Subject: Patrol robot for our turbine hall

Hello,

I run the maintenance workshop of a hydropower station. Twice a shift someone walks past the switch cabinets to read lamps and dials, and we would like an indoor inspection patrol robot to do that round. It should send pictures to the control room and report air temperature, humidity and smoke. We need two a year, and will look after them with ordinary workshop machines.

The route is marked with magnetic guide tape 50 mm wide. Each stop has a radio tag in the floor, centred 75 mm to the right of the tape in the direction of travel. The narrowest gap is 600 mm, the robot must turn round in a 900 mm aisle, and cable trays limit its height to 1.7 m. The floor is often damp and has ramps of 5 degrees. Patrol speed should be at least 0.4 m/s.

Lamps and dials sit between 0.95 and 2.1 m above the floor, and are read from 1 to 3 m away. They stand on both sides of the aisle, so it must look 150 degrees either way without turning itself. Whatever carries the camera must take 1.5 kg of instruments in all.

It has to run six hours on a charge, with an average draw of 120 W, and recharge with nobody there. Two of us lift it over a sill now and then, so please stay under 70 kg.

People work in these aisles. It must stop before it touches someone in its way, on the ramps too, and anyone beside it must be able to stop it by hand from either side. If it dies in an aisle, one person must be able to push it clear.

Regards,
Maintenance workshop

## Design

**What the aisle and the ramps decide**

The 900 mm aisle settles the drive first. With a steered front wheel on a 420 mm wheelbase, even 60 degrees of lock puts that wheel on a circle of 2 × 420 / sin 60° = 970 mm, before any bodywork. So I use two driven wheels on a common axle at the middle of the base, with a caster at each corner. The base is 500 mm wide and 636 mm long over the bumpers, with its corners cut back. It turns on the spot inside a circle of about 750 mm.

Six wheels on a ramp need springs. The casters touch 188 mm ahead of the axle and 232 mm behind it. Where the floor meets a 5 degree ramp, rigid drive wheels would hang 188 × 232 / 420 × tan 5° = 9 mm clear and lose all grip. Each wheel therefore sits on a swing arm, pivoted 95 mm ahead of the axle, that moves 6 degrees or about 10 mm each way between rubber buffers.

A coil spring over each axle is compressed from 103 to 60 mm. At 2.8 N/mm that is 120 N. With part of the drive's own weight I estimate 295 N on the two tyres together, which leaves roughly half of the robot on the casters. Stiffer springs would unload the casters and let the tower rock.

**Grip, torque and stopping**

The pieces come to 61 kg, the cables to about 1 kg, and further instruments may add 1.3 kg to the camera. So I take 63 kg, and a friction of 0.3 for a damp floor. Climbing needs 63 × 9.81 × (sin 5° + 0.03) = 72 N, or 2.7 N m at each 150 mm wheel. A 0.32 N m motor through a 30:1 right-angle gearbox gives 9.6 N m before losses, and I rate it at 7.5. At 3,000 rpm the wheel does 100 rpm, or 0.79 m/s, so I set the patrol at 0.5 m/s and let a speed monitor trip at 0.6. The right-angle box lets the motor lie along the chassis, beside the battery.

The axle is C45. At its 14 mm gearbox end the keyway leaves an 11 mm core, and the 15 N m peak gives 16 × 15,000 / (π × 11³) = 57 MPa there.

Stopping downhill is the hard case. Braking takes load off the tyres, because the pivot is 48 mm up: 295 / (1 + 0.3 × 48/95) = 256 N, so 77 N of braking, or 1.22 m/s². The ramp takes back 0.86. From 0.6 m/s that is 0.50 m, plus 0.08 m for 0.13 s of reaction. With 0.25 m for the scanner's error and a foot, I need 0.83 m. A field of 0.70 m would be 0.13 m short, so the laser scanner's protective field is set to 0.90 m. It looks out through a slot in the front bumper, 134 mm above the floor.

Behind the scanner come the bumpers, on four sprung shoulder screws each, with 15 mm of stroke. On the level a stop from the creep speed of 0.08 m/s takes 0.08 × 0.13 + 0.08² / (2 × 1.22) = 0.013 m, after 0.8 mm to open the switch. But the speed monitor trips only at 0.1 m/s backwards, which takes 0.017 m by the same sum, so a lower limit or a longer stroke has to be worked out before release. The stroke doesn't cover patrol speed either.

Both motors have spring-applied brakes, and every stop applies them and removes the torque. A latching button sits in a yellow dish on each side, 1,050 mm up. A pull handle at the rear opens both brakes by cable, for pushing a robot without power.

**Getting the camera up there**

A fixed wide lens is the simple choice, but a 90 degree view spans 6 m at a distance of 3 m. Over 2,000 pixels that is 3 mm each, too coarse for a dial. I take a 10x zoom camera on a pan and tilt head with its tilt axis at 1,412 mm. From 1 m away, 2.1 m needs 35 degrees up and 0.95 m needs 25 down; I give 45 and 30. Pan is 170 degrees each way.

Both axes use a 0.4 N m stepper and a 20 to 80 tooth belt, rated at 1 N m. With 1.5 kg placed 23 mm ahead of the tilt axis, the motor holds 1.5 × 9.81 × 0.023 = 0.34 N m. Pan turns on two ball bearings 40 mm apart, round a hollow spindle. The head's three cables hang slack through its 18 mm bore, which spares a slip ring.

**The tower between them**

A self-supporting steel skin 1.5 mm thick would weigh about 17 kg, centred some 700 mm up. A single mast would stand where the electronics go. I weld four leaning posts of 20 × 2 mm steel tube to a top plate and two feet, and hang light skins on them. Two aluminium shelves between the posts carry the power parts below and the computer and controller above.

The chassis is a 4 mm steel floor plate under a frame of 25 × 2 mm tube. Welded frames stray by a few millimetres, so the tower is located by two pins, drilled from one template after welding. Its four M8 bolts float in 14 mm holes.

At two a year, moulds for injection make no sense. The large skins are thermoformed ABS, which asks for draft and generous corners, and one tool forms both bumpers. The side walls, base sides and skirt are laser-cut aluminium. The neck, head and deck are printed ABS, the arms are milled 6061, and shafts are turned. Motors, gearboxes, wheels, casters, sensors and safety parts are bought.

**Under the belly**

The guide sensor needs to be near the tape and away from steel. It sits 21 mm up in a 195 × 70 mm window of the floor plate, with at least 15 mm of air round it. The tag reader hangs 75 mm right of the centre line. Two copper pads beneath the floor take 10 A from a dock, so a 40 Ah battery needs at least four hours.

An 80 mm fan draws room air through the chest grille, past the air sensor, and out at the rear. The grille is held by magnets and pulls off for cleaning the filter.

**Order of assembly and service**

Chassis and tower frame are welded, drilled and coated. Casters, swing arms and sensors follow, then the tower, shelves, pan unit and head, and last the skins. Power leads rise through grommets in the shelves; the leads of the guide sensor, tag reader and rear sensors run beside the posts. The battery slides in from the rear on its tray, just before the rear skirt and rear bumper close the base. Changing it means taking off the rear bumper and rear skirt, which I accept because a dock, still to be designed, is to do the daily charging.

**Check against the brief**

- 600 mm gap: met as drawn, 504 mm over the screw heads; to be checked again with the casters set wider.
- 900 mm aisle: met as drawn, 750 mm; to be checked again with the new corners.
- 1.7 m height: met, 1,500 mm level and 1,517 with the head tilted right up.
- 70 kg: 63 kg estimated with all instruments, to be weighed. The model has no handles yet; where two people grip it to lift it over the sill has to be worked out before release.
- 0.4 m/s: met, 0.5.
- 5 degree ramps: torque is met, 2.7 of 7.5 N m, and so is grip forwards, 0.3 × 295 = 88 N against 72. Backing up a ramp leaves only 77 N, too close on a guessed friction, which must be measured on the damp floor. The tag holder clears the foot by under 2 mm and the charging pads clear the crest by about 1.4 mm, so this is to be tested on the real ramps.
- Tape and tags: met by position; reading both at these heights is to be tested.
- Viewing heights and 150 degrees of pan: met as drawn; the highest lamps are to be checked again from the lower head. Reading dials at 3 m is to be tested.
- 1.5 kg of instruments: missed as yet. The torque is enough, with their centre up to 65 mm from the tilt axis. The counterweight balances only the camera and the head's face, so a fully loaded head may sink to its stop without current, and the counterweight must be sized again for the instruments chosen. Extra instruments also need a bracket of their own, which the model doesn't have; its shape, and the opening they look through, have to be worked out once they are chosen.
- Six hours at 120 W: met, 25.6 × 40 / 120 = 8.5 h from a new battery, and just under six from one aged to 70% of its capacity. The draw itself is to be measured.
- Unattended charging: missed as yet. The robot has its pads and relay, but the model has no dock: its sprung contacts, its 10 A charger and the way the robot is led onto it have to be worked out.
- Pictures and air readings in the control room: a wireless client and an air sensor are fitted, to be tested in the hall.
- Stopping for people: missed behind the robot and beside it in a turn, where no scanner looks and it may touch someone before it stops; it backs at only 0.08 m/s. Two scanners on opposite corners of the base, each seeing 270 degrees, must replace the single one before release, and the casters and bumper mounts there must make room for them. A turn in the 900 mm aisle leaves only (900 − 750) / 2 = 75 mm a side, less than the 0.25 m for the scanner's error and a foot, so there it must not begin one until they see nobody around it; whether shorter fields and a slow turn then stop it for someone who steps in has to be worked out and tested. Ahead it needs 0.83 m of 0.90, to be tested on a damp ramp. At 66 kg it would need 0.92 m from 0.6 m/s, so added mass has to be paid for in speed or field length.
- Stop by hand from either side: met.
- Pushing it dead: the brakes open, but the push through two 30:1 gearboxes is to be tested.
- Two a year: met, with no moulds for injection.
- Upkeep with workshop machines: a welder, mill and lathe can remake the frames, arms and shafts; formed and printed skins must be ordered as spares.

One weakness lies outside the brief. The casters stand 170 mm from the centre line, so a sideways push of 618 × 0.17 / 1.4 = 75 N at head height can tip the robot over, and it leans on its springs well before that. Nobody should lean on it. Somebody will, so before release the casters must stand wider apart and the head must come lower. How far has to be worked out and then proved by pushing; it costs room in the 600 mm gap and in the turn, and a steeper look at the highest lamps. The model doesn't have these changes yet: it still has the single scanner, the casters and bumper mounts that go with it, and the head at its original height.

design.py (build123d, millimetres) builds the pieces and their assembly, and ends with product, the parts list, where each made piece names the folder of its shop programs. Its other words: bodies: what moves as one, the first standing still; joins: how the copies of a body hold; joints: a tree, each at 0 in the pose drawn; stops: copies that meet at the end of a range; couples: gears, screws, belts and cables; rolls: how it runs on the floor; springs: their two ends; cables: drawn only; order: each copy with the way it comes from, and how far; show: about six seconds of the product at work; along: threaded on before the wire is fixed; bends: pressed aside as the other moves; yearly: how many are made in a year; spec: the ratings, loads, sizes and flows of such a product; drives: what moves each axis; tools: tool points with their payload; tolerances: datums, sizes and fits that matter, by piece. Part 1 of 5:

FILE: design.py
"""Tape-following patrol robot: two sprung drive wheels, four casters, a tapered tower, and a camera head that pans and tilts."""

import math
from functools import cache

from build123d import *


def sin(degrees):
    return math.sin(math.radians(degrees))


def cos(degrees):
    return math.cos(math.radians(degrees))


def tan(degrees):
    return math.tan(math.radians(degrees))


X, Y, Z = Vector(1, 0, 0), Vector(0, 1, 0), Vector(0, 0, 1)
SIDES = (1, -1)  # the robot's left (+x), then its right; it drives toward -y
CLEAR = {3: 3.4, 4: 4.5, 5: 5.5, 6: 6.6, 8: 9}  # clearance holes, ISO 273
SEAT_TIGHT, LEAD_IN = 0.015, 0.4  # N7 seats of pressed-in bearings, and the chamfer at the mouth of a milled seat
CLINCH_HOLE, STANDOFF_HOLE = {4: 5.4, 6: 8.7}, {3: 4.2, 4: 7.1}  # self-clinching nuts and standoffs
RIVET_HOLE, RIVET_SINK_D = 6, 7  # M4 rivet nuts with a small flush head
PIN_TIGHT = 0.02  # dowel holes are reamed so much under size

# ---------------------------------------------------------------- skin
BASE_HW = 250
BASE_HL = 300
BUMPER_TRAVEL = 15
NOSE_HL = BASE_HL + BUMPER_TRAVEL + 3  # a bumper pushed right in still stands before the skirt's screws
NOSE_FLAT, NOSE_FACET = 150, 21  # half width of the flat front, and the angle at which its facets fall back
SKIRT_Z, SKIRT_TOP, SKIRT_R = 43, 94, 10
SKIRT_SCREWS = [(s * x, z) for x, z in ((88, 70), (62, 52)) for s in SIDES]
BAND_Z, BAND_KNEE, BAND_TOP = 96, 203, 276
NOSE_DEPTH, NOSE_SETBACK, NOSE_TOP_FLAT, NOSE_TOP_FACET = 79, 44, 160, 17
NOSE_OVER = 0.3  # stock sheet leaves the formed wall so much thicker, on the outside
GROOVE_Z, GROOVE_W, GROOVE_DEPTH, GROOVE_DRAFT, GROOVE_LIP_R = 134, 21, 10, 38, 6
SCAN_SLOT = (300, 16)  # in the front groove
LAMP_Z = 174
LAMP_OUTLINE = [(233, 15), (190, 15), (155, -15), (181, -15), (199, -3), (233, -3)]  # x, and height about LAMP_Z
LAMP_R = 2
TOWER_Z, TOWER_HW, SIDE_LEAN = 278, 238, 7.2
TOWER_HD, FACE_LEAN = 270, 8
FRONT_TOP, REAR_TOP = 1272, 1297
SHELL_DEPTH, SHOULDER_R, CORNER_R, DRAFT, WALL = 55, 64, 14, 3, 3
FOOT_CREASE, WAIST_CREASE, TOP_CREASE, WAIST_Z = 162, 70, 92, 1000  # half widths of the tower's flat middle face
CHEST_Z, CHEST_CREASE, CHEST_SETBACK = 895, 82, 10  # between panel and grille the front leans further back; above the waist it comes forward again
PANEL = (281, 890, 154, 79, 12)  # bottom, top, half width below and above, corner radius
PANEL_T = 2
GRILLE = (1016, 1216, 44, 68, 9)
GRILLE_T, GRILLE_LAP, GRILLE_SLOT, GRILLE_PITCH, GRILLE_FIRST, GRILLE_GROUPS = 3, 7, 4, 14.5, 21, (2, 4, 4, 2)
FILTER_T, FILTER_PLAY, FILTER_RIM, FILTER_END, FILTER_LEDGE, FILTER_POST_Z = 3, 0.7, 3, 9, 4, 1110  # the frame is wider by FILTER_END above and below
FAN_BARS, FAN_BAR, FAN_BAR_PITCH = 8, 2, 8.5
MAGNET, MAGNET_FIT, MAGNET_IN, MAGNET_X = (6, 3), 0.2, 13.7, (24, 44)
SIDE_T, SIDE_TOP, SEAM = 2, 1255, 1
LOWER_COVER, UPPER_COVER = (322, 852), (896, 1250)
COVER_MARGIN, COVER_H, COVER_WALL, COVER_R, COVER_DRAFT, COVER_GAP = 26, 12.7, 2.7, 22, 15, 0.5
COVER_SCREW_IN, COVER_WINDOW_IN = 24, 38
DOOR = (312, 790, 140, 100, 15)  # service door in the rear shell
DOOR_T, DOOR_LAP, DOOR_BLOCK_T = 3, 26, 9
VENT_Z, VENT_W, VENT_PITCH = 920, 6, 12
DUCT_DEPTH, FAN_Z, FAN_PITCH, AIR_Z, AIR_SENSOR, AIR_PITCH = 28, 1160, 71.5, 1070, (50, 26, 24), 62  # 80 mm fan
STOP_Z, KEY_Z, ISOLATOR_Z, BUTTON_X, BUTTON_HOLE = 1050, 1060, 835, 45, 22.3  # IEC 60947-5-1 panel holes
CUP_HOLE, CUP_FLOOR_D, CUP_FLANGE_D, CUP_FLANGE_T, CUP_DEPTH = 102, 50, 114, 1.5, 19  # the cup takes a palm; a stop button stands 7.5 above it, and 3 when it has latched
NECK_Z, NECK_TOP, NECK_HW, NECK_TOP_HW = 1272, 1353, 59, 50
NECK_HD, NECK_TOP_HD, NECK_R, NECK_FOOT_D, NECK_FOOT_T = 27, 25.5, 10, 126, 3
PRINT_WALL = 2.4
DECK_WELL_D, DECK_WELL_Z, DECK_HOLE_D = 130, 1270.5, 106
DECK_LEGS = [(sx * 85, sy * 42) for sx in SIDES for sy in SIDES]
TILT_Z = 1412
HEAD_BOTTOM, HEAD_TOP, HEAD_HW, HEAD_TOP_HW, HEAD_FLAT, HEAD_TOP_FLAT, HEAD_FACET = -65, 68, 79, 109, 55, 67, 38
HEAD_HD, HEAD_SLOT_HW, HEAD_SLOT_TOP = 80, 56, -30
CROWN_HW, CROWN_TOP_HW, CROWN_HD, CROWN_TOP_HD, CROWN_TOP, RIB_X, RIB_W, RIB_H = 80, 48, 62, 36, 85, 24, 5, 3
EAR_D, EAR_X, EAR_Z = 40, 102, 4
TONGUES = [(s * x, z, up) for x, z, up in ((92, HEAD_TOP, 1), (66, HEAD_BOTTOM, -1)) for s in SIDES]
TONGUE_L, TONGUE_W, TONGUE_T, TONGUE_DEPTH, INSERT_SINK = 14, 12, 9, PRINT_WALL + 0.1, 0.2
WEIGHT, WEIGHT_Z, WEIGHT_PITCH = (100, 30, 8), -7, 70  # 0.14 N m, as much as the camera and the face hang before the tilt axis
RING_D, RING_T, RING_BORE, RING_SCREW_R, BEZEL_H, GLASS_D, GLASS_T = 98, 7, 65, 43, 6, 49, 2

# ---------------------------------------------------------------- chassis
FLOOR_Z, FLOOR_T, FLOOR_R = 21, 4, 4
FLOOR_TOP = FLOOR_Z + FLOOR_T
END_FLANGE_HW, END_FLANGE_TOP, SIDE_TAB_Y, SIDE_TAB_W, SIDE_TAB_TOP = 130, 90, 128, 40, 118
SKIRT_SIDE_Z, BASE_SIDE_Z, BASE_SIDE_HL = 68, 108, 223
TUBE, TUBE_WALL, TUBE_R = 25, 2, 3
RAIL_Z, BEAM_HW, HANGER_Y = 185.5, 243, 132
FRAME_BOTTOM, FRAME_TOP = RAIL_Z - TUBE / 2, RAIL_Z + TUBE / 2
CASTER_X, CASTER_Y, CASTER_H, CASTER_D, CASTER_TRAIL, CASTER_PITCH, CASTER_WELL = 170, 210, 100, 75, 22, 48, 122
CASTER_PLATE, PLATE_T, CASTER_TOP_T = 68, 6, 2.5
CASTERS = [(sx * CASTER_X, sy * CASTER_Y) for sy in (-1, 1) for sx in SIDES]
WHEEL_NOTCH_X, WHEEL_NOTCH_HL = 174, 70
BATTERY, BATTERY_Y, MAT_T, MAT_SQUEEZE = (160, 310, 135), 20, 5, 1.5  # it slides out on its tray, under the rear cross beam
TRAY_T, TRAY_H, TRAY_PLAY, TRAY_FLANGE_HW, HAND_SLOT, HAND_SLOT_Z = 3, 30, 0.5, 100, (90, 25), 66
TRAY_TOP, TRAY_FRONT, TRAY_TONGUE, TRAY_SCREW = FLOOR_TOP + TRAY_T, -163, (60, 11), (60, 278)
KEEPER, FLOOR_WINDOW, FLOOR_WINDOW_Y = (100, 14), (130, 370), 55
BATTERY_Z = TRAY_TOP + MAT_T - MAT_SQUEEZE
STRAP_X, STRAP_W, STRAP_T, STUD_D, STRAP_STUD_Y = 45, 25, 1.5, 5, 169
STRAP_H = BATTERY_Z + BATTERY[2] - TRAY_TOP
PLUG, PLUG_Z, PLUG_IN, PLUG_SHROUD = (36, 48, 16), 90, 20, 12  # on the battery's rear face
GUIDE, GUIDE_Y, GUIDE_SCREW_X, GUIDE_WINDOW = (165, 30, 25), -210, 60, (195, 70)  # steel stays 20 from its sides and 15 from its ends
NOSE_RIB_X, NOSE_RIB_T, NOSE_RIB_FOOT, NOSE_RIB_TOE = 103, 3, (-255, -150), 40  # between the guide window and the caster wells
NOSE_RIB_WINDOW = [(-268, 78), (-268, 58), (-248, 48), (-218, 48), (-218, 135)]
GUIDE_BRACKET_HW, GUIDE_BRACKET_T, BRACKET_SCREW_X = 70, 3, 50
SCANNER, SCAN_H, SCANNER_SCREW = (60, 60, 86), 62, (22, 25)  # it scans so high above its base
SCANNER_Z = GROOVE_Z - SCAN_H
TAG_X, TAG_Y, TAG, TAG_CHEEK, FERRITE_T, TAG_SOLE = -75, -270, (46, 40, 8), 14, 0.5, 1.6  # a flat reader, so that its holder clears the foot of a ramp
CHARGE_X, CHARGE_Y = 135, 95  # the dock's contacts pass between the tag holder and the casters
CHARGE_BLOCK, CHARGE_PAD, PAD_PITCH, CHARGE_PITCH, CHARGE_BOSS_D, CHARGE_BOSS_TOP = (36, 72, 6), (32, 44, 5), 22, 56, 12, 28
PAD_SCREWS = [(s * CHARGE_X, CHARGE_Y + e * PAD_PITCH / 2) for s in SIDES for e in (-1, 1)]
PAD_SINK_D = 11.2  # ISO 10642 M5
CHARGE_SCREWS = [(s * CHARGE_X, CHARGE_Y + e * CHARGE_PITCH / 2) for s in SIDES for e in (-1, 1)]

# ---------------------------------------------------------------- wheel drives
WHEEL_X, WHEEL_D, WHEEL_W, HUB_L = 200, 150, 40, 29
AXLE_Z = WHEEL_D / 2
ARM_X, ARM_T, ARM_HH = 164, 28, 32
ARM_IN = ARM_X - ARM_T / 2
PIVOT_Y, PIVOT_Z, PIVOT_D, PIVOT_BOSS, SWING = -95, 48, 12, 14, 6
BUSH_D, BUSH_L, BUSH_FLANGE_D, BUSH_FLANGE_T, LUG_GAP, LUG_W = 16, 12, 22, 1.6, 2, 30
LUG_SPAN = ARM_T + 2 * LUG_GAP + 2 * PLATE_T
TAIL_Y, TAIL_TOP, TAIL_BOTTOM, BUFFER_D, BUFFER_H = 95, 4, -14, 20, 15
STOP_PLATE_Z = round(PIVOT_Z + (TAIL_Y + BUFFER_D / 2 - PIVOT_Y) * sin(SWING) + (AXLE_Z + TAIL_TOP + BUFFER_H - PIVOT_Z) * cos(SWING), 1)
STOP_PLATE_L = 44
AXLE_BEARING = (17, 35, 10)  # 6003: bore, outside, width
AXLE_FLOAT = 0.3  # end room of the two bearings between the gearbox's pilot and the cap
GEARBOX_W, GEARBOX_PITCH, GEARBOX_PILOT, GEARBOX_BORE, GEARBOX_FACE, HYPOID_OFFSET, WHEEL_RATIO = 60, 44, 2, 14, 42, 25, 30
GEARBOX_X = ARM_IN - GEARBOX_W / 2
MOTOR_FLANGE, MOTOR_PITCH, MOTOR_PILOT, MOTOR_L, BRAKE_L, ENCODER_L = 57, 47.14, 38.1, 76, 30, 18  # NEMA 23 flange
CAP_T, HUB_BORE, AXLE_IN, AXLE_STEP, HUB_FACE, AXLE_END = 3, 15, -56, 37, 38, 66  # along the axle, from the arm's inner face
WHEEL_SPACER_D = 22.5
KEY, KEY_L, KEYWAY_DEPTH, KEY_AT = 5, 20, 3, (-30, 52)  # DIN 6885 A
SEAT_D, SEAT_T, SEAT_SPIGOT_D, SEAT_H, SEAT_TAP, SEAT_ACCESS_D = 28, 3, 20.5, 10, 9, 12
SPRING_D, SPRING_WIRE, SPRING_COILS, SPRING_FREE = 26, 2.5, 11, 103  # 120 N as fitted, which leaves half of the weight on the casters
SPRING_Z = AXLE_Z + ARM_HH + SEAT_T
SPRING_L = FRAME_BOTTOM - SEAT_T - SPRING_Z

# ---------------------------------------------------------------- bumper mounts
SLIDE_X, SLIDE_Z, SLIDE_D, SLIDE_L = CASTER_X, (122, 234), 8, 30  # ISO 7379 shoulder screws, one at each corner of a bumper
SLIDE_LAND, SLIDE_POCKET_D, SLIDE_END = 3, 15, 12  # a short land in a wide hole lets the bumper rock 14 degrees before it binds
SLIDE_SLOT = 3  # the right block's lands are slots, which take up the bumper's shrinkage and its growth with heat
BEAM_FACE = -CASTER_Y - TUBE / 2
SLIDE_FACE = BEAM_FACE - PLATE_T
BLOCK_W, BLOCK_T, BLOCK_RIB_T, BUMPER_SCREW_DEPTH = 24, SLIDE_L - BUMPER_TRAVEL, 12, 68
BUMPER_SPRING_D, BUMPER_SPRING_WIRE, BUMPER_SPRING_COILS, BUMPER_SPRING_FREE = 13, 0.9, 7, 38  # 5 N as fitted
BUMPER_SPRING_L = SLIDE_L - SLIDE_LAND
FINGER_X, FINGER_T, FINGER_Z = 145, 8, (175, 188)
SWITCH_X, SWITCH, SWITCH_HOLES, LEVER_TIP = 127, (28, 16, 10), ((-11.1, -5.15), (11.1, 5.15)), 24  # V3 pattern
SWITCH_TRIP, SWITCH_OVERTRAVEL, SWITCH_SLOT = 15.2, 0.8, 7  # it trips so far from its farther hole, within 1.2; the slots take up that and the welding
SWITCH_HELD = SWITCH_TRIP - SWITCH_OVERTRAVEL - SWITCH_HOLES[1][1]
SWITCH_Y = SLIDE_FACE - BUMPER_TRAVEL - FINGER_T - SWITCH_HELD
SWITCH_Z, SWITCH_PAD_T, SWITCH_PAD_LAP = FRAME_BOTTOM + SWITCH[2] / 2, 3, 12
SONAR_X, SONAR_D = (-125, -42, 42, 125), 16
LAMP_BOARD_R, LAMP_BOARD_HOLE, BOARD_R, BOARD_HOLE = 2, 2.7, 3, 3.2
LAMP_BOARD, LAMP_BOARD_X, LAMP_BOARD_PITCH, LAMP_BOARD_DEPTH, PCB_T = (72, 26), 47, 62, 13, 1.6

# ---------------------------------------------------------------- tower frame and shelves
POST, POST_WALL, POST_R, POST_SETBACK = 20, 2, 3, 5
FOOT_T, FOOT_HW, FOOT_W, FOOT_CORNER, FOOT_BOLT_X, SLEEVE_D = 5, 245, 33, (20, 6), 205, 16
FOOT_PLAY, FOOT_HOLE, FOOT_WASHER = 4, 14, (8.4, 23, 4)  # welded frames stray by 3: the gap to the slide plates, the bolts' holes, and DIN 6340 washers over them
TOWER_PIN_X, TOWER_PIN_D, TOWER_PIN_L = 80, 6, 40  # ISO 8752; both frames are drilled for them from one template after welding
POST_Z, TOP_PLATE_Z, TOP_PLATE_T, TOP_PLATE = FRAME_TOP + FOOT_T, 1226, 4, (230, 156)
TOP_PLATE_TOP = TOP_PLATE_Z + TOP_PLATE_T
BASE_POST_SCREW_Z, WALL_SCREW_Z = 240, (320, 620, 874, 1190)
TAB_RUN, TAB_L, TAB_T, TAB_FRONT, TAB_HOLE = (70, 480, 880), 30, 5, 39, 47
SHELF_T, SHELF_LIP = 2, 15
LOWER_SHELF_Z, LOWER_SHELF_HW, UPPER_SHELF_Z, UPPER_SHELF_HW, SHELF_SCREW_IN = 340, 185, 600, 155, 25
GROMMET_HOLE, GROMMET_BORE = 40, 34
LOWER_GROMMETS = [(40, -155), (-40, -155), (100, 155), (-100, 155)]
UPPER_GROMMETS = [(115, 118), (-115, 118)]
DIN_Y, DIN_L, SUPPLY_RAIL_AT, SUPPLY_RAIL_L, DIN_SCREW_IN, DIN_GAP = 60, 350, (130, -84), 96, 9, 0.5  # EN 60715 rails, 35 x 7.5
DIN_UNITS = {"Main fuse": 36, "Terminal block": 54, "Contactor": 36, "Precharge resistor": 18, "Safety relay": 45, "Speed monitor": 22.5, "Output module": 22.5,
             "Stabiliser": 32, "Converter": 32, "Charge relay": 36}
DIN_ROW = ["Charge relay", "Main fuse", "Terminal block", "Contactor", "Contactor", "Precharge resistor", "Speed monitor", "Safety relay", "Output module", "Output module"]
SUPPLY_ROW = ["Converter", "Stabiliser"]
DRIVER, DRIVER_AT, DRIVER_PITCH = (140, 84, 32), (0, -72), (128, 64)
COMPUTER, COMPUTER_AT, COMPUTER_PITCH = (170, 120, 56), (40, -72), (184, 90)
RADIO, RADIO_AT, RADIO_PITCH = (60, 100, 28), (-105, -66), 112
BOARD, BOARD_AT, BOARD_PITCH, BOARD_LIFT = (140, 96), (0, 98), (130, 86), 10
SOCKETS = {"safety": (-62, -27), "front lamps": (-62, -11), "guide": (-62, 2), "tag": (-62, 18), "rear sonars": (62, -27), "rear lamps": (62, -13),
           "supply": (62, 3), "wheel driver": (62, 22), "tilt motor": (-46, 40), "tilt home": (-30, 40), "pan home": (-16, 40), "air": (0, 40), "fan": (14, 40),
           "pan motor": (28, 40), "docked": (42, 40), "stepper supply": (-30, -39)}  # on the controller board
USB_X, LAMP_SOCKET_X = 0, 22

# ---------------------------------------------------------------- pan and tilt
STEPPER, STEPPER_L, STEPPER_PITCH, STEPPER_PILOT, STEPPER_SHAFT, STEPPER_SHAFT_L = 42.3, 40, 31, 22, 5, 20  # NEMA 17
BELT_PITCH, BELT_W, BELT_T, SMALL_TEETH, BIG_TEETH, TENSION_SLOT = 2, 6, 0.8, 20, 80, 3
PAN_CENTRES, TILT_CENTRES = 63.1, 98.1  # 2GT belts of 232 and 300
PAN_BEARING, PAN_BEARING_SPAN = (25, 37, 7), 40  # 6805
HOUSING_D, HOUSING_FLANGE_D, HOUSING_FLANGE_T, HOUSING_SCREW_PITCH = 46, 76, 8, 44
HOUSING_L = PAN_BEARING_SPAN + PAN_BEARING[2]
HOUSING_Z = TOP_PLATE_TOP - HOUSING_L
PAN_FLOAT = 0.1  # the spacer holds the lower bearing so far off the housing's shoulder, so the locknut clamps the inner rings only
PAN_SPACER_L = PAN_BEARING_SPAN - PAN_BEARING[2] + PAN_FLOAT
PAN_SPACER_D, NUT_SPACER_L, LOCKNUT_L, PAN_PULLEY_L = 28.5, 2.9, 10.5, 18  # GUK 25 x 1.5
SPINDLE_BORE, SPINDLE_FLANGE_D, SPINDLE_PILOT_D, SPINDLE_PILOT_H, SPINDLE_Z = 18, 56, 26, 2, 1148
SPINDLE_FLANGE_Z, PAN_PULLEY_Z = TOP_PLATE_TOP + 4, HOUSING_Z - PAN_FLOAT - NUT_SPACER_L
PAN_MOTOR_Z, MOTOR_BRACKET_T, MOTOR_BRACKET = PAN_PULLEY_Z - 4, 4, (48, 62)
HOME_PIN, STOP_PIN = (4, 30, 47, 1254), (6, 28, 44, 1240)  # in the spindle's flange: diameter, length, radius of the tip, height
STOP_LUG, STOP_LUG_Y, STOP_LUG_TAB = (22, 14), 51, 14  # the stop pin meets it at 171 degrees
FORK_PITCH, FORK_SLOT_Z, PAN_FORK_Y, TILT_FORK_DROP = 20, 8, -55, 34
YOKE_Z, YOKE_BASE_T, YOKE_HW, YOKE_HD, YOKE_T, YOKE_SCREW_Y = 1271.5, 10, 29, 22, 6, 12
ARM_PIN_D, ARM_PIN_L, ARM_PIN_DEPTH, ARM_PIN_Y = 3, 12, 8, 18.5  # two dowels in each arm keep the tilt bearings in line
ARM_PIN_SLOT = (3.6, 3.02)  # the rear dowel stands in a slot, which takes up the scatter of their distance
YOKE_SCREWS = [(sx * 10, sy * 17) for sx in SIDES for sy in SIDES]
YOKE_OUT = YOKE_HW + YOKE_T
NECK_SCREW_Z, NECK_SEAM = 1348, 0.4  # the screws lie behind the head's chin
TILT_BEARING, TILT_FLANGE_T = (8, 16, 5), 1.1  # F688
TILT_RANGE, TILT_PIN_D, TILT_PIN_L, TILT_PIN_R, TILT_SLOT_ARC = (-30, 45), 6, 10, 15, 82
TILT_PIN_AT = (-TILT_PIN_R * cos(sum(TILT_RANGE) / 2), TILT_PIN_R * sin(sum(TILT_RANGE) / 2))
TILT_STOP, TILT_STOP_D, FLAG_R, TILT_HUB_L = (15, -15), 7, 26, 15.5
FLAG_T, FLAG_HUB_D, FLAG_GAP, FLAG_GAP_R, FLAG_SET_Z = 3, 18, (2.5, 102.5), 11, 12
CHEEK_X, CHEEK_T, CHEEK_HH, CHEEK_FRONT, CHEEK_REAR, CHEEK_SCREW = 24.5, 3, 20, -68, 14, (58, 12)
STUB_FLAT, STUB_HEAD_D, STUB_HEAD_T, STUB_L = 3.3, 12, 1.5, 26.5
TILT_SPACER_L = YOKE_OUT + TILT_FLANGE_T - TILT_BEARING[2] - CHEEK_X - CHEEK_T
CAMERA, CAMERA_FRONT, CAMERA_SCREW, BARREL_D, BARREL_FRONT = (45.6, 78, 48.8), -62, (-42, 11), 44, -81.2


def half_width(z):
    """The tower's side plane at height z."""
    return TOWER_HW - (z - TOWER_Z) * tan(SIDE_LEAN)


def half_depth(z, behind=SHELL_DEPTH):
    """A plane so far behind the tower's face, at height z: by default the shells' rim."""
    return TOWER_HD - (z - TOWER_Z) * tan(FACE_LEAN) - behind / cos(FACE_LEAN)


def up_face(z):
    return (z - TOWER_Z) / cos(FACE_LEAN)


def up_side(z):
    return (z - TOWER_Z) / cos(SIDE_LEAN)


def post_centre(z, end=-1):
    return Vector(half_width(z) - (SIDE_T + POST / 2) / cos(SIDE_LEAN), end * half_depth(z, SHELL_DEPTH + POST_SETBACK + POST / 2), z)


def shell_half(run):
    """Half width of a shell at its rim, so far up its face."""
    return half_width(TOWER_Z + run * cos(FACE_LEAN) - SHELL_DEPTH * sin(FACE_LEAN))


SIDE_NORMAL = Vector(cos(SIDE_LEAN), 0, sin(SIDE_LEAN))
SIDE_KNEE = TOWER_Z - (BASE_HW - TOWER_HW) / tan(SIDE_LEAN)  # where the side plane reaches the base's width
FACE = Plane((0, -TOWER_HD, TOWER_Z), X, (0, -cos(FACE_LEAN), sin(FACE_LEAN)))
SIDE = Plane((TOWER_HW, 0, TOWER_Z), Y, SIDE_NORMAL)
NOSE = Plane((0, -NOSE_HL, 0), X, -Y)
POST_PLANES = {end: Plane(post_centre(POST_Z, end), SIDE_NORMAL, post_centre(TOP_PLATE_Z, end) - post_centre(POST_Z, end)) for end in (-1, 1)}
POST_L = (post_centre(TOP_PLATE_Z) - post_centre(POST_Z)).length


# ================================================================ features that many pieces share
ON_BASE = (Align.CENTER, Align.CENTER, Align.MIN)


def grid(pitch_x, pitch_y, centre=(0, 0)):
    return [(centre[0] + sx * pitch_x / 2, centre[1] + sy * pitch_y / 2) for sx in SIDES for sy in SIDES]


def boss(d, start, way, length, mode=Mode.ADD):
    with Locations(Plane(start, z_dir=way)):
        Cylinder(d / 2, length, align=ON_BASE, mode=mode)


def hole(d, start, way, depth):
    boss(d, start, way, depth, Mode.SUBTRACT)


def tapped(d, start, way, depth):
    """A blind tapped hole; its core runs on past the thread and ends in the drill's point."""
    pitch = {3: 0.5, 4: 0.7, 5: 0.8, 6: 1}[d]
    core, run_on = (d - pitch) / 2, depth + 2.5 * pitch
    section = [(0, 0), (d / 2, 0), (d / 2, depth), (core, depth), (core, run_on), (0, run_on + core / tan(59))]
    plane = Plane(start, z_dir=way)
    revolve(plane * turned(section), Axis(start, way), mode=Mode.SUBTRACT)


def rivet_hole(start, way, wall):
    r, sink = RIVET_HOLE / 2, RIVET_SINK_D / 2
    section = [(0, 0), (sink, 0), (r, sink - r), (r, wall + 1), (0, wall + 1)]
    revolve(Plane(start, z_dir=way) * turned(section), Axis(start, way), mode=Mode.SUBTRACT)


def seat_bore(d, start, length):
    """Through a plate along Z, with a lead-in at each mouth."""
    r = d / 2
    section = [(0, 0), (r + LEAD_IN, 0), (r, LEAD_IN), (r, length - LEAD_IN), (r + LEAD_IN, length), (0, length)]
    revolve(Pos(start) * turned(section), Axis(start, Z), mode=Mode.SUBTRACT)


def block(xs, ys, zs, mode=Mode.ADD):
    with Locations((sum(xs) / 2, sum(ys) / 2, sum(zs) / 2)):
        Box(abs(xs[1] - xs[0]), abs(ys[1] - ys[0]), abs(zs[1] - zs[0]), mode=mode)


def span(size, centre=0):
    return centre - size / 2, centre + size / 2


def outline(points, radius=0, plane=Plane.XY, grow=0):
    """A polygon, grown or shrunk, with one radius at all corners or one for each."""
    with BuildSketch(plane) as sketch:
        Polygon(*(points := grown(points, grow)), align=None)
        for point, r in zip(points, radius if isinstance(radius, list) else [radius] * len(points)):
            if r:
                fillet(vertices().sort_by_distance((*point, 0))[0], r)
    return sketch.sketch


def shifted(points, by):
    """A polyline moved to its right by so much, corners kept sharp."""
    ways = [(Vector(*b) - Vector(*a)).normalized() for a, b in zip(points, points[1:])]
    sides = [Vector(way.Y, -way.X) for way in ways]
    moved = [Vector(*p) + (a + b) * (by / (1 + a.dot(b))) for p, a, b in zip(points, sides[:1] + sides, sides + sides[-1:])]
    return [(p.X, p.Y) for p in moved]


def grown(points, by):
    """An anticlockwise polygon with its sides moved outward."""
    return shifted([points[-1], *points, points[0]], by)[1:-1] if by else list(points)


def turned(points):
    """Half a section (radius, height), to revolve about Z."""
    return outline(points, plane=Plane.XZ)


def bent(points, thickness, radius, plane=Plane.XY):
    """The section of a bent strip: its metal lies to the right of the polyline."""
    lefts = [(Vector(*b) - Vector(*a)).cross(Vector(*c) - Vector(*b)).Z > 0 for a, b, c in zip(points, points[1:], points[2:])]
    near = [0, *(radius + thickness * (not left) for left in lefts), 0]
    far = [0, *(radius + thickness * left for left in lefts), 0]
    return outline([*points, *shifted(points, thickness)[::-1]], near + far[::-1], plane)


def tube_section(size, wall, radius, plane=Plane.XY):
    with BuildSketch(plane) as sketch:
        RectangleRounded(size, size, radius)
        RectangleRounded(size - 2 * wall, size - 2 * wall, radius - wall, mode=Mode.SUBTRACT)
    return sketch.sketch


def hexagon(across_flats, z=0):
    with BuildSketch(Plane.XY.offset(z)) as sketch:
        RegularPolygon(across_flats / 2, 6, major_radius=False)
    return sketch.sketch


def ring(bore, outside, length):
    with BuildPart() as part:
        with BuildSketch():
            Circle(outside / 2)
            Circle(bore / 2, mode=Mode.SUBTRACT)
        extrude(amount=length)
    return part.part


def face_panel(panel, grow=0, z=0):
    """A rounded trapezium on the tower's face."""
    bottom, top, below, above, radius = panel
    corners = [(-below, up_face(bottom)), (below, up_face(bottom)), (above, up_face(top)), (-above, up_face(top))]
    return outline(corners, max(radius + grow, 6), Plane.XY.offset(z), grow)


# ================================================================ chassis
FLOOR_HW, FLOOR_HL = BASE_HW - SIDE_T - FLOOR_T - FLOOR_R, BASE_HL - SIDE_T - FLOOR_T - FLOOR_R
STRAP_STUDS = grid(2 * STRAP_X, 2 * STRAP_STUD_Y, (0, BATTERY_Y))
TRAY_SCREWS = [(s * TRAY_SCREW[0], TRAY_SCREW[1]) for s in SIDES]
TAG_SCREWS = [(TAG_X + s * (TAG[0] + TAG_CHEEK) / 2, TAG_Y) for s in SIDES]
TAG_LEAD = (TAG_X, TAG_Y + 8)


def make_floor_plate():
    """The belly of the chassis, with flanges that carry the skirt; z = 0 is its underside."""
    flat = NOSE_FLAT - 2
    corner = FLOOR_HL - (FLOOR_HW - flat) * tan(NOSE_FACET)
    half = [(flat, -FLOOR_HL), (FLOOR_HW, -corner), (FLOOR_HW, -WHEEL_NOTCH_HL), (WHEEL_NOTCH_X, -WHEEL_NOTCH_HL),
            (WHEEL_NOTCH_X, WHEEL_NOTCH_HL), (FLOOR_HW, WHEEL_NOTCH_HL), (FLOOR_HW, corner), (flat, FLOOR_HL)]
    with BuildPart() as part:
        with BuildSketch():
            add(outline(half + [(-x, -y) for x, y in half], [10, 12, 4, 6, 6, 4, 12, 10] * 2))
            with Locations((0, FLOOR_WINDOW_Y)):
                RectangleRounded(*FLOOR_WINDOW, 12, mode=Mode.SUBTRACT)
            with Locations(*TRAY_SCREWS):
                Circle(CLINCH_HOLE[6] / 2, mode=Mode.SUBTRACT)
            with Locations(*CASTERS):
                Circle(CASTER_WELL / 2, mode=Mode.SUBTRACT)
            with Locations((0, GUIDE_Y)):
                RectangleRounded(*GUIDE_WINDOW, 20, mode=Mode.SUBTRACT)
            with Locations(*PAD_SCREWS, TAG_LEAD):
                Circle(CHARGE_BOSS_D / 2 + 0.3, mode=Mode.SUBTRACT)
            with Locations(*grid(2 * ARM_X, 2 * HANGER_Y)):  # vents of the hangers
                Circle(3, mode=Mode.SUBTRACT)
        extrude(amount=FLOOR_T)
        end = [(FLOOR_HL - 5, FLOOR_T), (FLOOR_HL + FLOOR_R, FLOOR_T), (FLOOR_HL + FLOOR_R, END_FLANGE_TOP - FLOOR_Z)]
        extrude(bent(end, FLOOR_T, FLOOR_R, Plane((0, 0, 0), -Y, -X)), END_FLANGE_HW, both=True)
        for x, z in SKIRT_SCREWS:
            hole(4, (x, -BASE_HL, z - FLOOR_Z), Y, SIDE_T + FLOOR_T + 1)
        for s in SIDES:
            side_plane = Plane((0, 0, 0), s * X, -s * Y)
            tab = [(FLOOR_HW - 5, FLOOR_T), (FLOOR_HW + FLOOR_R, FLOOR_T), (FLOOR_HW + FLOOR_R, SIDE_TAB_TOP - FLOOR_Z)]
            for y in (-SIDE_TAB_Y, SIDE_TAB_Y):
                extrude(bent(tab, FLOOR_T, FLOOR_R, side_plane.offset(y)), SIDE_TAB_W / 2, both=True)
                for z in (SKIRT_SIDE_Z, BASE_SIDE_Z):
                    hole(4, (s * BASE_HW, -s * y, z - FLOOR_Z), -s * X, SIDE_T + FLOOR_T + 1)
        for x, y in TAG_SCREWS + CHARGE_SCREWS:
            hole(4, (x, y, 0), Z, FLOOR_T)
    return part.part


def make_nose_rib():
    """Ties the floor plate's front flange to the cross beam and to the plate beside the caster wells; x is rearward, y is up.
    Its front lower corner is cut away over the bend and the tag holder's screw."""
    front, (near, far), (first, last) = -FLOOR_HL - FLOOR_R, span(TUBE - 2 * TUBE_R, -CASTER_Y), NOSE_RIB_FOOT
    corners = [(front, NOSE_RIB_TOE), (first, FLOOR_TOP), (last, FLOOR_TOP), (last, NOSE_RIB_TOE), (far, END_FLANGE_TOP), (far, FRAME_BOTTOM), (near, FRAME_BOTTOM),
               (front, END_FLANGE_TOP - FLOOR_T)]
    with BuildPart() as part:
        with BuildSketch():
            add(outline(corners, [0, 0, 0, 8, 40, 0, 0, 0]))
            add(outline(NOSE_RIB_WINDOW, 6), mode=Mode.SUBTRACT)
        extrude(amount=NOSE_RIB_T)
    return part.part


SWITCH_SCREWS = [(s * (SWITCH_X + x), SWITCH_Y - y) for s in SIDES for x, y in SWITCH_HOLES]


def make_cross_beam():
    """Along X; drawn as the front one, whose rivet nuts carry the guide bracket."""
    with BuildPart() as part:
        extrude(tube_section(TUBE, TUBE_WALL, TUBE_R, Plane.YZ), BEAM_HW, both=True)
        for s in SIDES:
            hole(SLEEVE_D, (s * FOOT_BOLT_X, 0, TUBE / 2), -Z, TUBE)
            rivet_hole((s * BRACKET_SCREW_X, -TUBE / 2, 0), Y, TUBE_WALL)
        hole(TOWER_PIN_D, (TOWER_PIN_X, 0, TUBE / 2), -Z, TUBE)
    return part.part


def make_crush_sleeve():
    """The welds to the cross beam fill its chamfers and are dressed flush; then it is tapped M8 for the tower's bolt."""
    bore, r, bevel = 4, SLEEVE_D / 2 - 0.04, 1.5
    with BuildPart() as part:
        revolve(turned([(bore, 0), (r - bevel, 0), (r, bevel), (r, TUBE - bevel), (r - bevel, TUBE), (bore, TUBE)]), Axis.Z)
    return part.part


def make_switch_pad():
    """Lapped under the cross beam; the switch's middle is at the origin, and -y runs toward the beam.
    The switch is slid along the slots toward the bumper's finger until it clicks, then on by its overtravel, and clamped."""
    half, front, root = SWITCH[0] / 2 + 2, SWITCH[1] / 2 + SWITCH_SLOT, SWITCH_Y - BEAM_FACE - SWITCH_PAD_LAP
    with BuildPart() as part:
        with BuildSketch():
            add(outline([(-half, root), (half, root), (half, front), (-half, front)], 3))
            with Locations(*SWITCH_HOLES):
                SlotCenterToCenter(SWITCH_SLOT, CLEAR[3], rotation=90, mode=Mode.SUBTRACT)
        extrude(amount=SWITCH_PAD_T)
    return part.part


def make_nut_plate():
    """Slides under the switch pad with the switch, whose two screws it takes."""
    with BuildPart() as part:
        with BuildSketch():
            RectangleRounded(SWITCH[0] + 4, SWITCH[1] + 4, 3)
        extrude(amount=SWITCH_PAD_T)
        with Locations(*SWITCH_HOLES):
            Hole(1.5)
    return part.part


def make_slide_plate():
    """Upright on the caster leg and the cross beam, tapped for a bumper's two shoulder screws; y is up. Its tapered top guides the tower's foot."""
    half, bottom, top = TUBE / 2, SLIDE_Z[0] - 10, SLIDE_Z[1] + SLIDE_END
    with BuildPart() as part:
        extrude(outline([(-half, bottom), (half, bottom), (half, top - 8), (half - 3, top), (3 - half, top), (-half, top - 8)], 2), PLATE_T)
        with Locations(*[(0, z) for z in SLIDE_Z]):
            Hole(3)
    return part.part


RAIL_HL = CASTER_Y - TUBE / 2
HANGER_L, CASTER_LEG_L = FRAME_BOTTOM - FLOOR_TOP, FRAME_BOTTOM - CASTER_H - PLATE_T
LEG_HOLE_Z = SLIDE_Z[0] - CASTER_H - PLATE_T


def make_side_rail():
    with BuildPart() as part:
        extrude(tube_section(TUBE, TUBE_WALL, TUBE_R, Plane.XZ), RAIL_HL, both=True)
        hole(CLEAR[6], (0, 0, -TUBE / 2), Z, TUBE_WALL)
        hole(SEAT_ACCESS_D, (0, 0, TUBE / 2), -Z, TUBE_WALL)
    return part.part


def make_hanger():
    with BuildPart() as part:
        extrude(tube_section(TUBE, TUBE_WALL, TUBE_R), HANGER_L)
    return part.part


def make_caster_leg():
    with BuildPart() as part:
        extrude(tube_section(TUBE, TUBE_WALL, TUBE_R), CASTER_LEG_L)
        hole(CLEAR[8], (0, -TUBE / 2, LEG_HOLE_Z), Y, TUBE_WALL)  # clears the tip of the lower shoulder screw
    return part.part


def make_caster_plate():
    with BuildPart() as part:
        with BuildSketch():
            RectangleRounded(CASTER_PLATE, CASTER_PLATE, 6)
            Circle(4, mode=Mode.SUBTRACT)  # vents the leg
            with GridLocations(CASTER_PITCH, CASTER_PITCH, 2, 2):
                Circle(3, mode=Mode.SUBTRACT)
        extrude(amount=PLATE_T)
    return part.part


def make_pivot_lug():
    """The pin's hole is at the origin, and is reamed through both lugs after welding."""
    with BuildPart() as part:
        with BuildSketch():
            Circle(LUG_W / 2)
            Rectangle(LUG_W, PIVOT_Z - FLOOR_TOP, align=(Align.CENTER, Align.MAX))
            Circle(PIVOT_D / 2, mode=Mode.SUBTRACT)
        extrude(amount=PLATE_T)
    return part.part


def make_stop_plate():
    with BuildPart() as part:
        corners = [(-TUBE / 2, -STOP_PLATE_L), (TUBE / 2, -STOP_PLATE_L), (TUBE / 2, 0), (-TUBE / 2, 0)]
        extrude(outline(corners, [5, 5, 0, 0]), PLATE_T)
    return part.part


def make_battery_tray():
    """A drawer on the floor plate: its tongue goes under the keeper, two screws hold its rear, and its flange has a hand slot and carries the rear skirt."""
    inside, flange = BATTERY[0] / 2 + TRAY_PLAY, BASE_HL - SIDE_T - TRAY_T
    flat, tongue, tip = inside - TRAY_T, TRAY_TONGUE[0] / 2, TRAY_FRONT - TRAY_TONGUE[1]
    half = [(tongue - 4, tip), (tongue, tip + 4), (tongue, TRAY_FRONT), (flat, TRAY_FRONT), (flat, flange - 60), (TRAY_FLANGE_HW, flange - 30), (TRAY_FLANGE_HW, flange - 8)]
    with BuildPart() as part:
        extrude(outline(half + [(-x, y) for x, y in half[::-1]], [2, 2, 0, 6, 10, 10, 0, 0, 10, 10, 6, 0, 2, 2]), TRAY_T)
        channel = [(-inside, TRAY_H), (-inside, TRAY_T), (inside, TRAY_T), (inside, TRAY_H)]
        extrude(bent(channel, TRAY_T, TRAY_T, Plane.XZ.offset(-BATTERY_Y)), BATTERY[1] / 2, both=True)
        extrude(bent([(flange - 10, TRAY_T), (flange, TRAY_T), (flange, END_FLANGE_TOP - FLOOR_TOP)], TRAY_T, TRAY_T, Plane.YZ), TRAY_FLANGE_HW, both=True)
        with BuildSketch(Plane((0, flange, HAND_SLOT_Z - FLOOR_TOP), X, Y)):
            SlotOverall(*HAND_SLOT)
        extrude(amount=TRAY_T, mode=Mode.SUBTRACT)
        for x, z in SKIRT_SCREWS:
            hole(CLINCH_HOLE[4], (x, flange, z - FLOOR_TOP), Y, TRAY_T)
        for points, d in ((STRAP_STUDS, STUD_D), (TRAY_SCREWS, CLEAR[6])):
            for x, y in points:
                hole(d, (x, y, 0), Z, TRAY_T)
    return part.part


def make_tray_keeper():
    """A bridge on the floor plate, over the tray's tongue; y is up."""
    (width, height), gate, gap = KEEPER, TRAY_TONGUE[0] / 2 + TRAY_PLAY, TRAY_T + TRAY_PLAY
    half = [(gate, gap), (gate, 0), (width / 2, 0), (width / 2, height)]
    with BuildPart() as part:
        extrude(outline(half + [(-x, y) for x, y in half[::-1]], [0, 0, 0, 4, 4, 0, 0, 0]), PLATE_T)
    return part.part


def make_battery_mat():
    """A foam strip under each strap, which squeezes it by 30%."""
    with BuildPart() as part:
        with BuildSketch():
            RectangleRounded(STRAP_W, BATTERY[1] - 10, 3)
        extrude(amount=MAT_T)
    return part.part


def make_battery_strap():
    inside, toe = BATTERY[1] / 2 + 0.3, STRAP_STUD_Y + 9
    with BuildPart() as part:
        hat = [(toe, 0), (inside, 0), (inside, STRAP_H), (-inside, STRAP_H), (-inside, 0), (-toe, 0)]
        extrude(bent(hat, STRAP_T, STRAP_T, Plane.YZ), STRAP_W / 2, both=True)
        for s in SIDES:
            hole(CLEAR[5] + 0.5, (0, s * STRAP_STUD_Y, 0), Z, STRAP_T)
    return part.part


def make_guide_bracket():
    """Hangs from the front cross beam. It carries the scanner, and holds the guide sensor in the floor plate's window, level with its underside."""
    sole = FLOOR_Z + GUIDE[2] + GUIDE_BRACKET_T
    with BuildPart() as part:
        angle = [(BEAM_FACE, FRAME_TOP - TUBE_R), (BEAM_FACE, sole), (GUIDE_Y + GUIDE[1] / 2, sole)]
        extrude(bent(angle, GUIDE_BRACKET_T, GUIDE_BRACKET_T, Plane.YZ), GUIDE_BRACKET_HW, both=True)
        for s in SIDES:
            hole(CLEAR[4], (s * GUIDE_SCREW_X, GUIDE_Y, sole), -Z, GUIDE_BRACKET_T)
            hole(CLEAR[4], (s * SCANNER_SCREW[0], BEAM_FACE, SCANNER_Z + SCANNER_SCREW[1]), -Y, GUIDE_BRACKET_T)
            hole(CLEAR[4], (s * BRACKET_SCREW_X, BEAM_FACE, RAIL_Z), -Y, GUIDE_BRACKET_T)
    return part.part


def make_tag_holder():
    """Two cheeks and a thin sole that draw the tag reader and its ferrite sheet up against the floor plate; z = 0 is its underside."""
    height = TAG_SOLE + TAG[2] + FERRITE_T
    with BuildPart() as part:
        with BuildSketch():
            RectangleRounded(TAG[0] + 2 * TAG_CHEEK, TAG[1] + 6, 3)
        extrude(amount=height)
        block(span(TAG[0] + 0.6), (-TAG[1], TAG[1] / 2 + 0.3), (TAG_SOLE, height), Mode.SUBTRACT)
        for s in SIDES:
            at = (s * (TAG[0] + TAG_CHEEK) / 2, 0, 0)
            hole(CLEAR[4], at, Z, height)
            hole(8.5, at, Z, height - 8)
    return part.part


def make_charge_block():
    """Keeps a pad and its screws off the chassis. The nuts that clamp them to the pad are held in pockets, and its own screws lie sunk."""
    width, length, thick = CHARGE_BLOCK
    with BuildPart() as part:
        with BuildSketch():
            RectangleRounded(width, length, 6)
        extrude(amount=thick)
        for e in SIDES:
            boss(CHARGE_BOSS_D, (0, e * PAD_PITCH / 2, thick), Z, CHARGE_BOSS_TOP - FLOOR_Z)
            extrude(Pos(0, e * PAD_PITCH / 2) * hexagon(8.4), 3, mode=Mode.SUBTRACT)
            hole(8.5, (0, e * CHARGE_PITCH / 2, 0), Z, thick / 2)
        for pitch, d in ((PAD_PITCH, 5), (CHARGE_PITCH, 4)):
            with GridLocations(0, pitch, 1, 2):
                Hole(CLEAR[d] / 2)
    return part.part


def make_charge_pad():
    width, length, thick = CHARGE_PAD
    with BuildPart() as part:
        with BuildSketch():
            RectangleRounded(width, length, 5)
        extrude(amount=thick)
        with Locations(*[(0, s * PAD_PITCH / 2, thick) for s in SIDES]):
            CounterSinkHole(CLEAR[5] / 2, PAD_SINK_D / 2, counter_sink_angle=90)
    return part.part


# ================================================================ wheel drives
def make_swing_arm():
    """Lies in XY with the axle at the origin: x is rearward, y is up. The same piece serves both sides."""
    pivot_up, tail = PIVOT_Z - AXLE_Z, TAIL_Y + 13
    nose, low, high = PIVOT_Y - PIVOT_BOSS, pivot_up - PIVOT_BOSS, pivot_up + PIVOT_BOSS
    corners = [(nose, low), (-70, low), (-34, -ARM_HH), (34, -ARM_HH), (52, TAIL_BOTTOM), (tail, TAIL_BOTTOM), (tail, TAIL_TOP),
               (58, TAIL_TOP), (30, ARM_HH), (-30, ARM_HH), (-85, high), (nose, high)]
    with BuildPart() as part:
        extrude(outline(corners, [13, 30, 30, 10, 12, 3, 3, 12, 10, 10, 20, 13]), ARM_T / 2, both=True)
        seat_bore(AXLE_BEARING[1], (0, 0, -ARM_T / 2), ARM_T)
        seat_bore(BUSH_D, (PIVOT_Y, pivot_up, -ARM_T / 2), ARM_T)
        with GridLocations(GEARBOX_PITCH, GEARBOX_PITCH, 2, 2):
            Hole(CLEAR[6] / 2)
        hole(6, (TAIL_Y, TAIL_TOP, 0), -Y, TAIL_TOP - TAIL_BOTTOM)
        tapped(6, (0, ARM_HH, 0), -Y, SEAT_TAP)
    return part.part


def make_pivot_bush():
    """Pressed into the arm, 0.05 tight, which closes its bore to the pin's nominal size."""
    inside, outside, flange = PIVOT_D / 2 + 0.02, BUSH_D / 2 + 0.025, BUSH_FLANGE_D / 2
    with BuildPart() as part:
        revolve(turned([(inside + 0.4, -BUSH_FLANGE_T), (flange, -BUSH_FLANGE_T), (flange, 0), (outside, 0), (outside, BUSH_L - 0.5),
                        (outside - 0.5, BUSH_L), (inside, BUSH_L), (inside, 0.4 - BUSH_FLANGE_T)]), Axis.Z)
    return part.part


PIN_HEAD_D, PIN_HEAD_T, PIN_GROOVE_D, PIN_GROOVE_W, PIN_GROOVE_AT, PIN_L = 18, 3, 9, 1.15, LUG_SPAN + 0.6, LUG_SPAN + 5  # DIN 6799 9


def make_pivot_pin():
    """Runs in the bushes with 0.05 of play."""
    r, groove = PIVOT_D / 2 - 0.025, PIN_GROOVE_D / 2
    with BuildPart() as part:
        revolve(turned([(0, -PIN_HEAD_T), (PIN_HEAD_D / 2, -PIN_HEAD_T), (PIN_HEAD_D / 2, 0), (r, 0), (r, PIN_GROOVE_AT), (groove, PIN_GROOVE_AT),
                        (groove, PIN_GROOVE_AT + PIN_GROOVE_W), (r, PIN_GROOVE_AT + PIN_GROOVE_W), (r, PIN_L - 1), (r - 1, PIN_L), (0, PIN_L)]), Axis.Z)
    return part.part


AXLE_TAP = 16


def make_axle():
    """The bearings are pressed on against the collar; gearbox and wheel slide on over their keys."""
    drive, seat, collar, hub = GEARBOX_BORE / 2 - 0.01, AXLE_BEARING[0] / 2 + 0.005, 10.5, HUB_BORE / 2 - 0.01
    step, first, second = 1 + AXLE_FLOAT, GEARBOX_PILOT + AXLE_FLOAT + AXLE_BEARING[2], ARM_T - AXLE_BEARING[2]
    with BuildPart() as part:
        revolve(turned([(0, AXLE_IN), (drive - 1, AXLE_IN), (drive, AXLE_IN + 1), (drive, step), (seat - 0.5, step), (seat, step + 0.5), (seat, first), (collar, first),
                        (collar, second), (seat, second), (seat, AXLE_STEP - 0.5), (seat - 0.5, AXLE_STEP), (hub, AXLE_STEP),
                        (hub, AXLE_END - 1), (hub - 1, AXLE_END), (0, AXLE_END)]), Axis.Z)
        for d, z in zip((GEARBOX_BORE, HUB_BORE), KEY_AT):
            with BuildSketch(Plane((d / 2 - KEYWAY_DEPTH, 0, z), Z, X)):
                SlotOverall(KEY_L, KEY)
            extrude(amount=KEY, mode=Mode.SUBTRACT)
        tapped(6, (0, 0, AXLE_END), -Z, AXLE_TAP)
    return part.part


def make_wheel_spacer():
    """The wheel's screw clamps the hub through it to the outer bearing's inner ring and the axle's collar."""
    return ring(AXLE_BEARING[0] + 0.1, WHEEL_SPACER_D, HUB_FACE - ARM_T)

def make_bearing_cap():
    with BuildPart() as part:
        with BuildSketch():
            RectangleRounded(GEARBOX_PITCH + 16, GEARBOX_PITCH + 16, 8)
            Circle(AXLE_BEARING[1] / 2 - 2.5, mode=Mode.SUBTRACT)
            with GridLocations(GEARBOX_PITCH, GEARBOX_PITCH, 2, 2):
                Circle(CLEAR[6] / 2, mode=Mode.SUBTRACT)
        extrude(amount=CAP_T)
    return part.part


def make_spring_seat():
    spigot = SEAT_SPIGOT_D / 2
    with BuildPart() as part:
        revolve(turned([(3, 0), (SEAT_D / 2, 0), (SEAT_D / 2, SEAT_T), (spigot, SEAT_T), (spigot, SEAT_H - 3), (spigot - 3, SEAT_H), (3, SEAT_H)]), Axis.Z)
    return part.part


def make_wheel_spring():
    return ring(SPRING_D - 2 * SPRING_WIRE, SPRING_D, SPRING_L)


# ================================================================ skirt, bumpers and lamps
def make_skirt():
    """The front half; z = 0 is its lower edge."""
    corner = (BASE_HW - NOSE_FLAT) * tan(NOSE_FACET) - BASE_HL
    half = [(BASE_HW, -SEAM / 2), (BASE_HW, corner), (NOSE_FLAT, -BASE_HL)]
    with BuildPart() as part:
        extrude(bent(half + [(-x, y) for x, y in half[::-1]], SIDE_T, SKIRT_R), SKIRT_TOP - SKIRT_Z)
        for x, z in SKIRT_SCREWS:
            hole(CLEAR[4], (x, -BASE_HL, z - SKIRT_Z), Y, SIDE_T)
        for s in SIDES:
            hole(CLEAR[5], (s * BASE_HW, -SIDE_TAB_Y, SKIRT_SIDE_Z - SKIRT_Z), -s * X, SIDE_T)
    return part.part


def post_screw(z, end):
    """Where a screw into a post meets the outside of the tower's side plane."""
    return post_centre(z, end) + SIDE_NORMAL * (POST / 2 + SIDE_T)


BASE_SIDE_SECTION = [(half_width(TOWER_Z - SEAM) - BASE_HW, TOWER_Z - SEAM - BAND_Z), (0, SIDE_KNEE - BAND_Z), (0, 0)]  # its outer face, from the top down


def make_base_side():
    """Closes the black band between the two bumpers; its origin is on the outside, at its lower edge."""
    origin = Vector(BASE_HW, 0, BAND_Z)
    with BuildPart() as part:
        extrude(bent(BASE_SIDE_SECTION, SIDE_T, SIDE_T, Plane.XZ), BASE_SIDE_HL, both=True)
        for end in (-1, 1):
            hole(CLEAR[5], (0, end * SIDE_TAB_Y, BASE_SIDE_Z - BAND_Z), -X, SIDE_T)
            hole(CLEAR[5], post_screw(BASE_POST_SCREW_Z, end) - origin, -SIDE_NORMAL, SIDE_T)
    return part.part


def faceted(crease, half, facet, rim, inset, setback=0):
    """A section across a formed shell: flat middle, two facets, round corners, drafted returns. Depth runs along -y, to 6 past the rim."""
    deep = rim + 6 + inset
    drop = (half - crease - (rim - setback) * tan(DRAFT)) / (1 / tan(facet) - tan(DRAFT))
    right = [(half + (deep - rim) * tan(DRAFT), -deep), (crease + drop / tan(facet), -setback - drop), (crease, -setback)]
    corners = right + [(-x, y) for x, y in right[::-1]]
    return outline(corners, [0, CORNER_R - inset, 0, 0, CORNER_R - inset, 0], grow=-inset).face()


@cache
def nose_body(inset):
    """The bumper's outside (inset 0) or inside: y is the height, z points out of its flat front."""
    drop = inset * tan(math.degrees(math.atan2(NOSE_SETBACK, BAND_TOP - BAND_KNEE)) / 2)  # keeps the wall even above the knee
    knee, top = BAND_KNEE - drop, BAND_TOP + 10 - drop
    rows = [(BAND_Z - 20, NOSE_FLAT, BASE_HW, NOSE_FACET, 0), (SIDE_KNEE, NOSE_FLAT, BASE_HW, NOSE_FACET, 0),
            (knee, NOSE_FLAT, half_width(knee), NOSE_FACET, 0), (top, NOSE_TOP_FLAT, half_width(top), NOSE_TOP_FACET, NOSE_SETBACK + 6)]
    mouth = GROOVE_W / 2 + GROOVE_DEPTH * tan(GROOVE_DRAFT)
    flank = [(GROOVE_W / 2, -GROOVE_DEPTH), (mouth, 0.05), (mouth + 8, 0.05), (mouth + 8, 5)]
    groove, radii = [(GROOVE_Z + s * y, z) for s in SIDES for y, z in flank[::s]], [1 + inset, GROOVE_LIP_R - inset, 0, 0]
    with BuildPart() as part:
        loft([Plane((0, z, 0), X, -Y) * faceted(crease, half, facet, NOSE_DEPTH, inset, setback) for z, crease, half, facet, setback in rows], ruled=True)
        extrude(outline(groove, radii + radii[::-1], Plane.YZ, inset), BASE_HW, both=True, mode=Mode.SUBTRACT)
    return part.part


def lamp_window(side, grow=0):
    corners = [(side * x, LAMP_Z + z) for x, z in LAMP_OUTLINE][::side]
    return outline(corners, LAMP_R + grow, grow=grow)


def bumper_screw(side, z):
    """On the outside of a bumper's return, pointing outward; in the bumper's own coordinates."""
    half, lean = (half_width(z), SIDE_LEAN) if z > SIDE_KNEE else (BASE_HW, 0)
    return Plane((side * (half - (NOSE_DEPTH - BUMPER_SCREW_DEPTH) * tan(DRAFT)), z, -BUMPER_SCREW_DEPTH), z_dir=(side, tan(lean), tan(DRAFT)))


BUMPER_SCREWS = [bumper_screw(s, z) for s in SIDES for z in SLIDE_Z]


def bumper_shell():
    with BuildPart() as part:
        add(nose_body(0))
        block(span(3 * BASE_HW), (BAND_Z, BAND_TOP), (-NOSE_DEPTH, 1), Mode.INTERSECT)
        add(nose_body(WALL), mode=Mode.SUBTRACT)
        for s in SIDES:
            extrude(lamp_window(s), NOSE_DEPTH - 20, dir=-Z, mode=Mode.SUBTRACT)
        for seat in BUMPER_SCREWS:
            hole(CLEAR[5], seat.origin + seat.z_dir, -seat.z_dir, WALL + 2)
    return part.part


def scan_slot():
    with BuildSketch() as sketch:
        with Locations((0, GROOVE_Z)):
            RectangleRounded(*SCAN_SLOT, 6)
    return sketch.sketch


def make_bumper():
    """The front one: the scanner looks out through its groove."""
    with BuildPart() as part:
        add(bumper_shell())
        extrude(scan_slot(), -GROOVE_DEPTH - WALL - 1, mode=Mode.SUBTRACT)
    return part.part
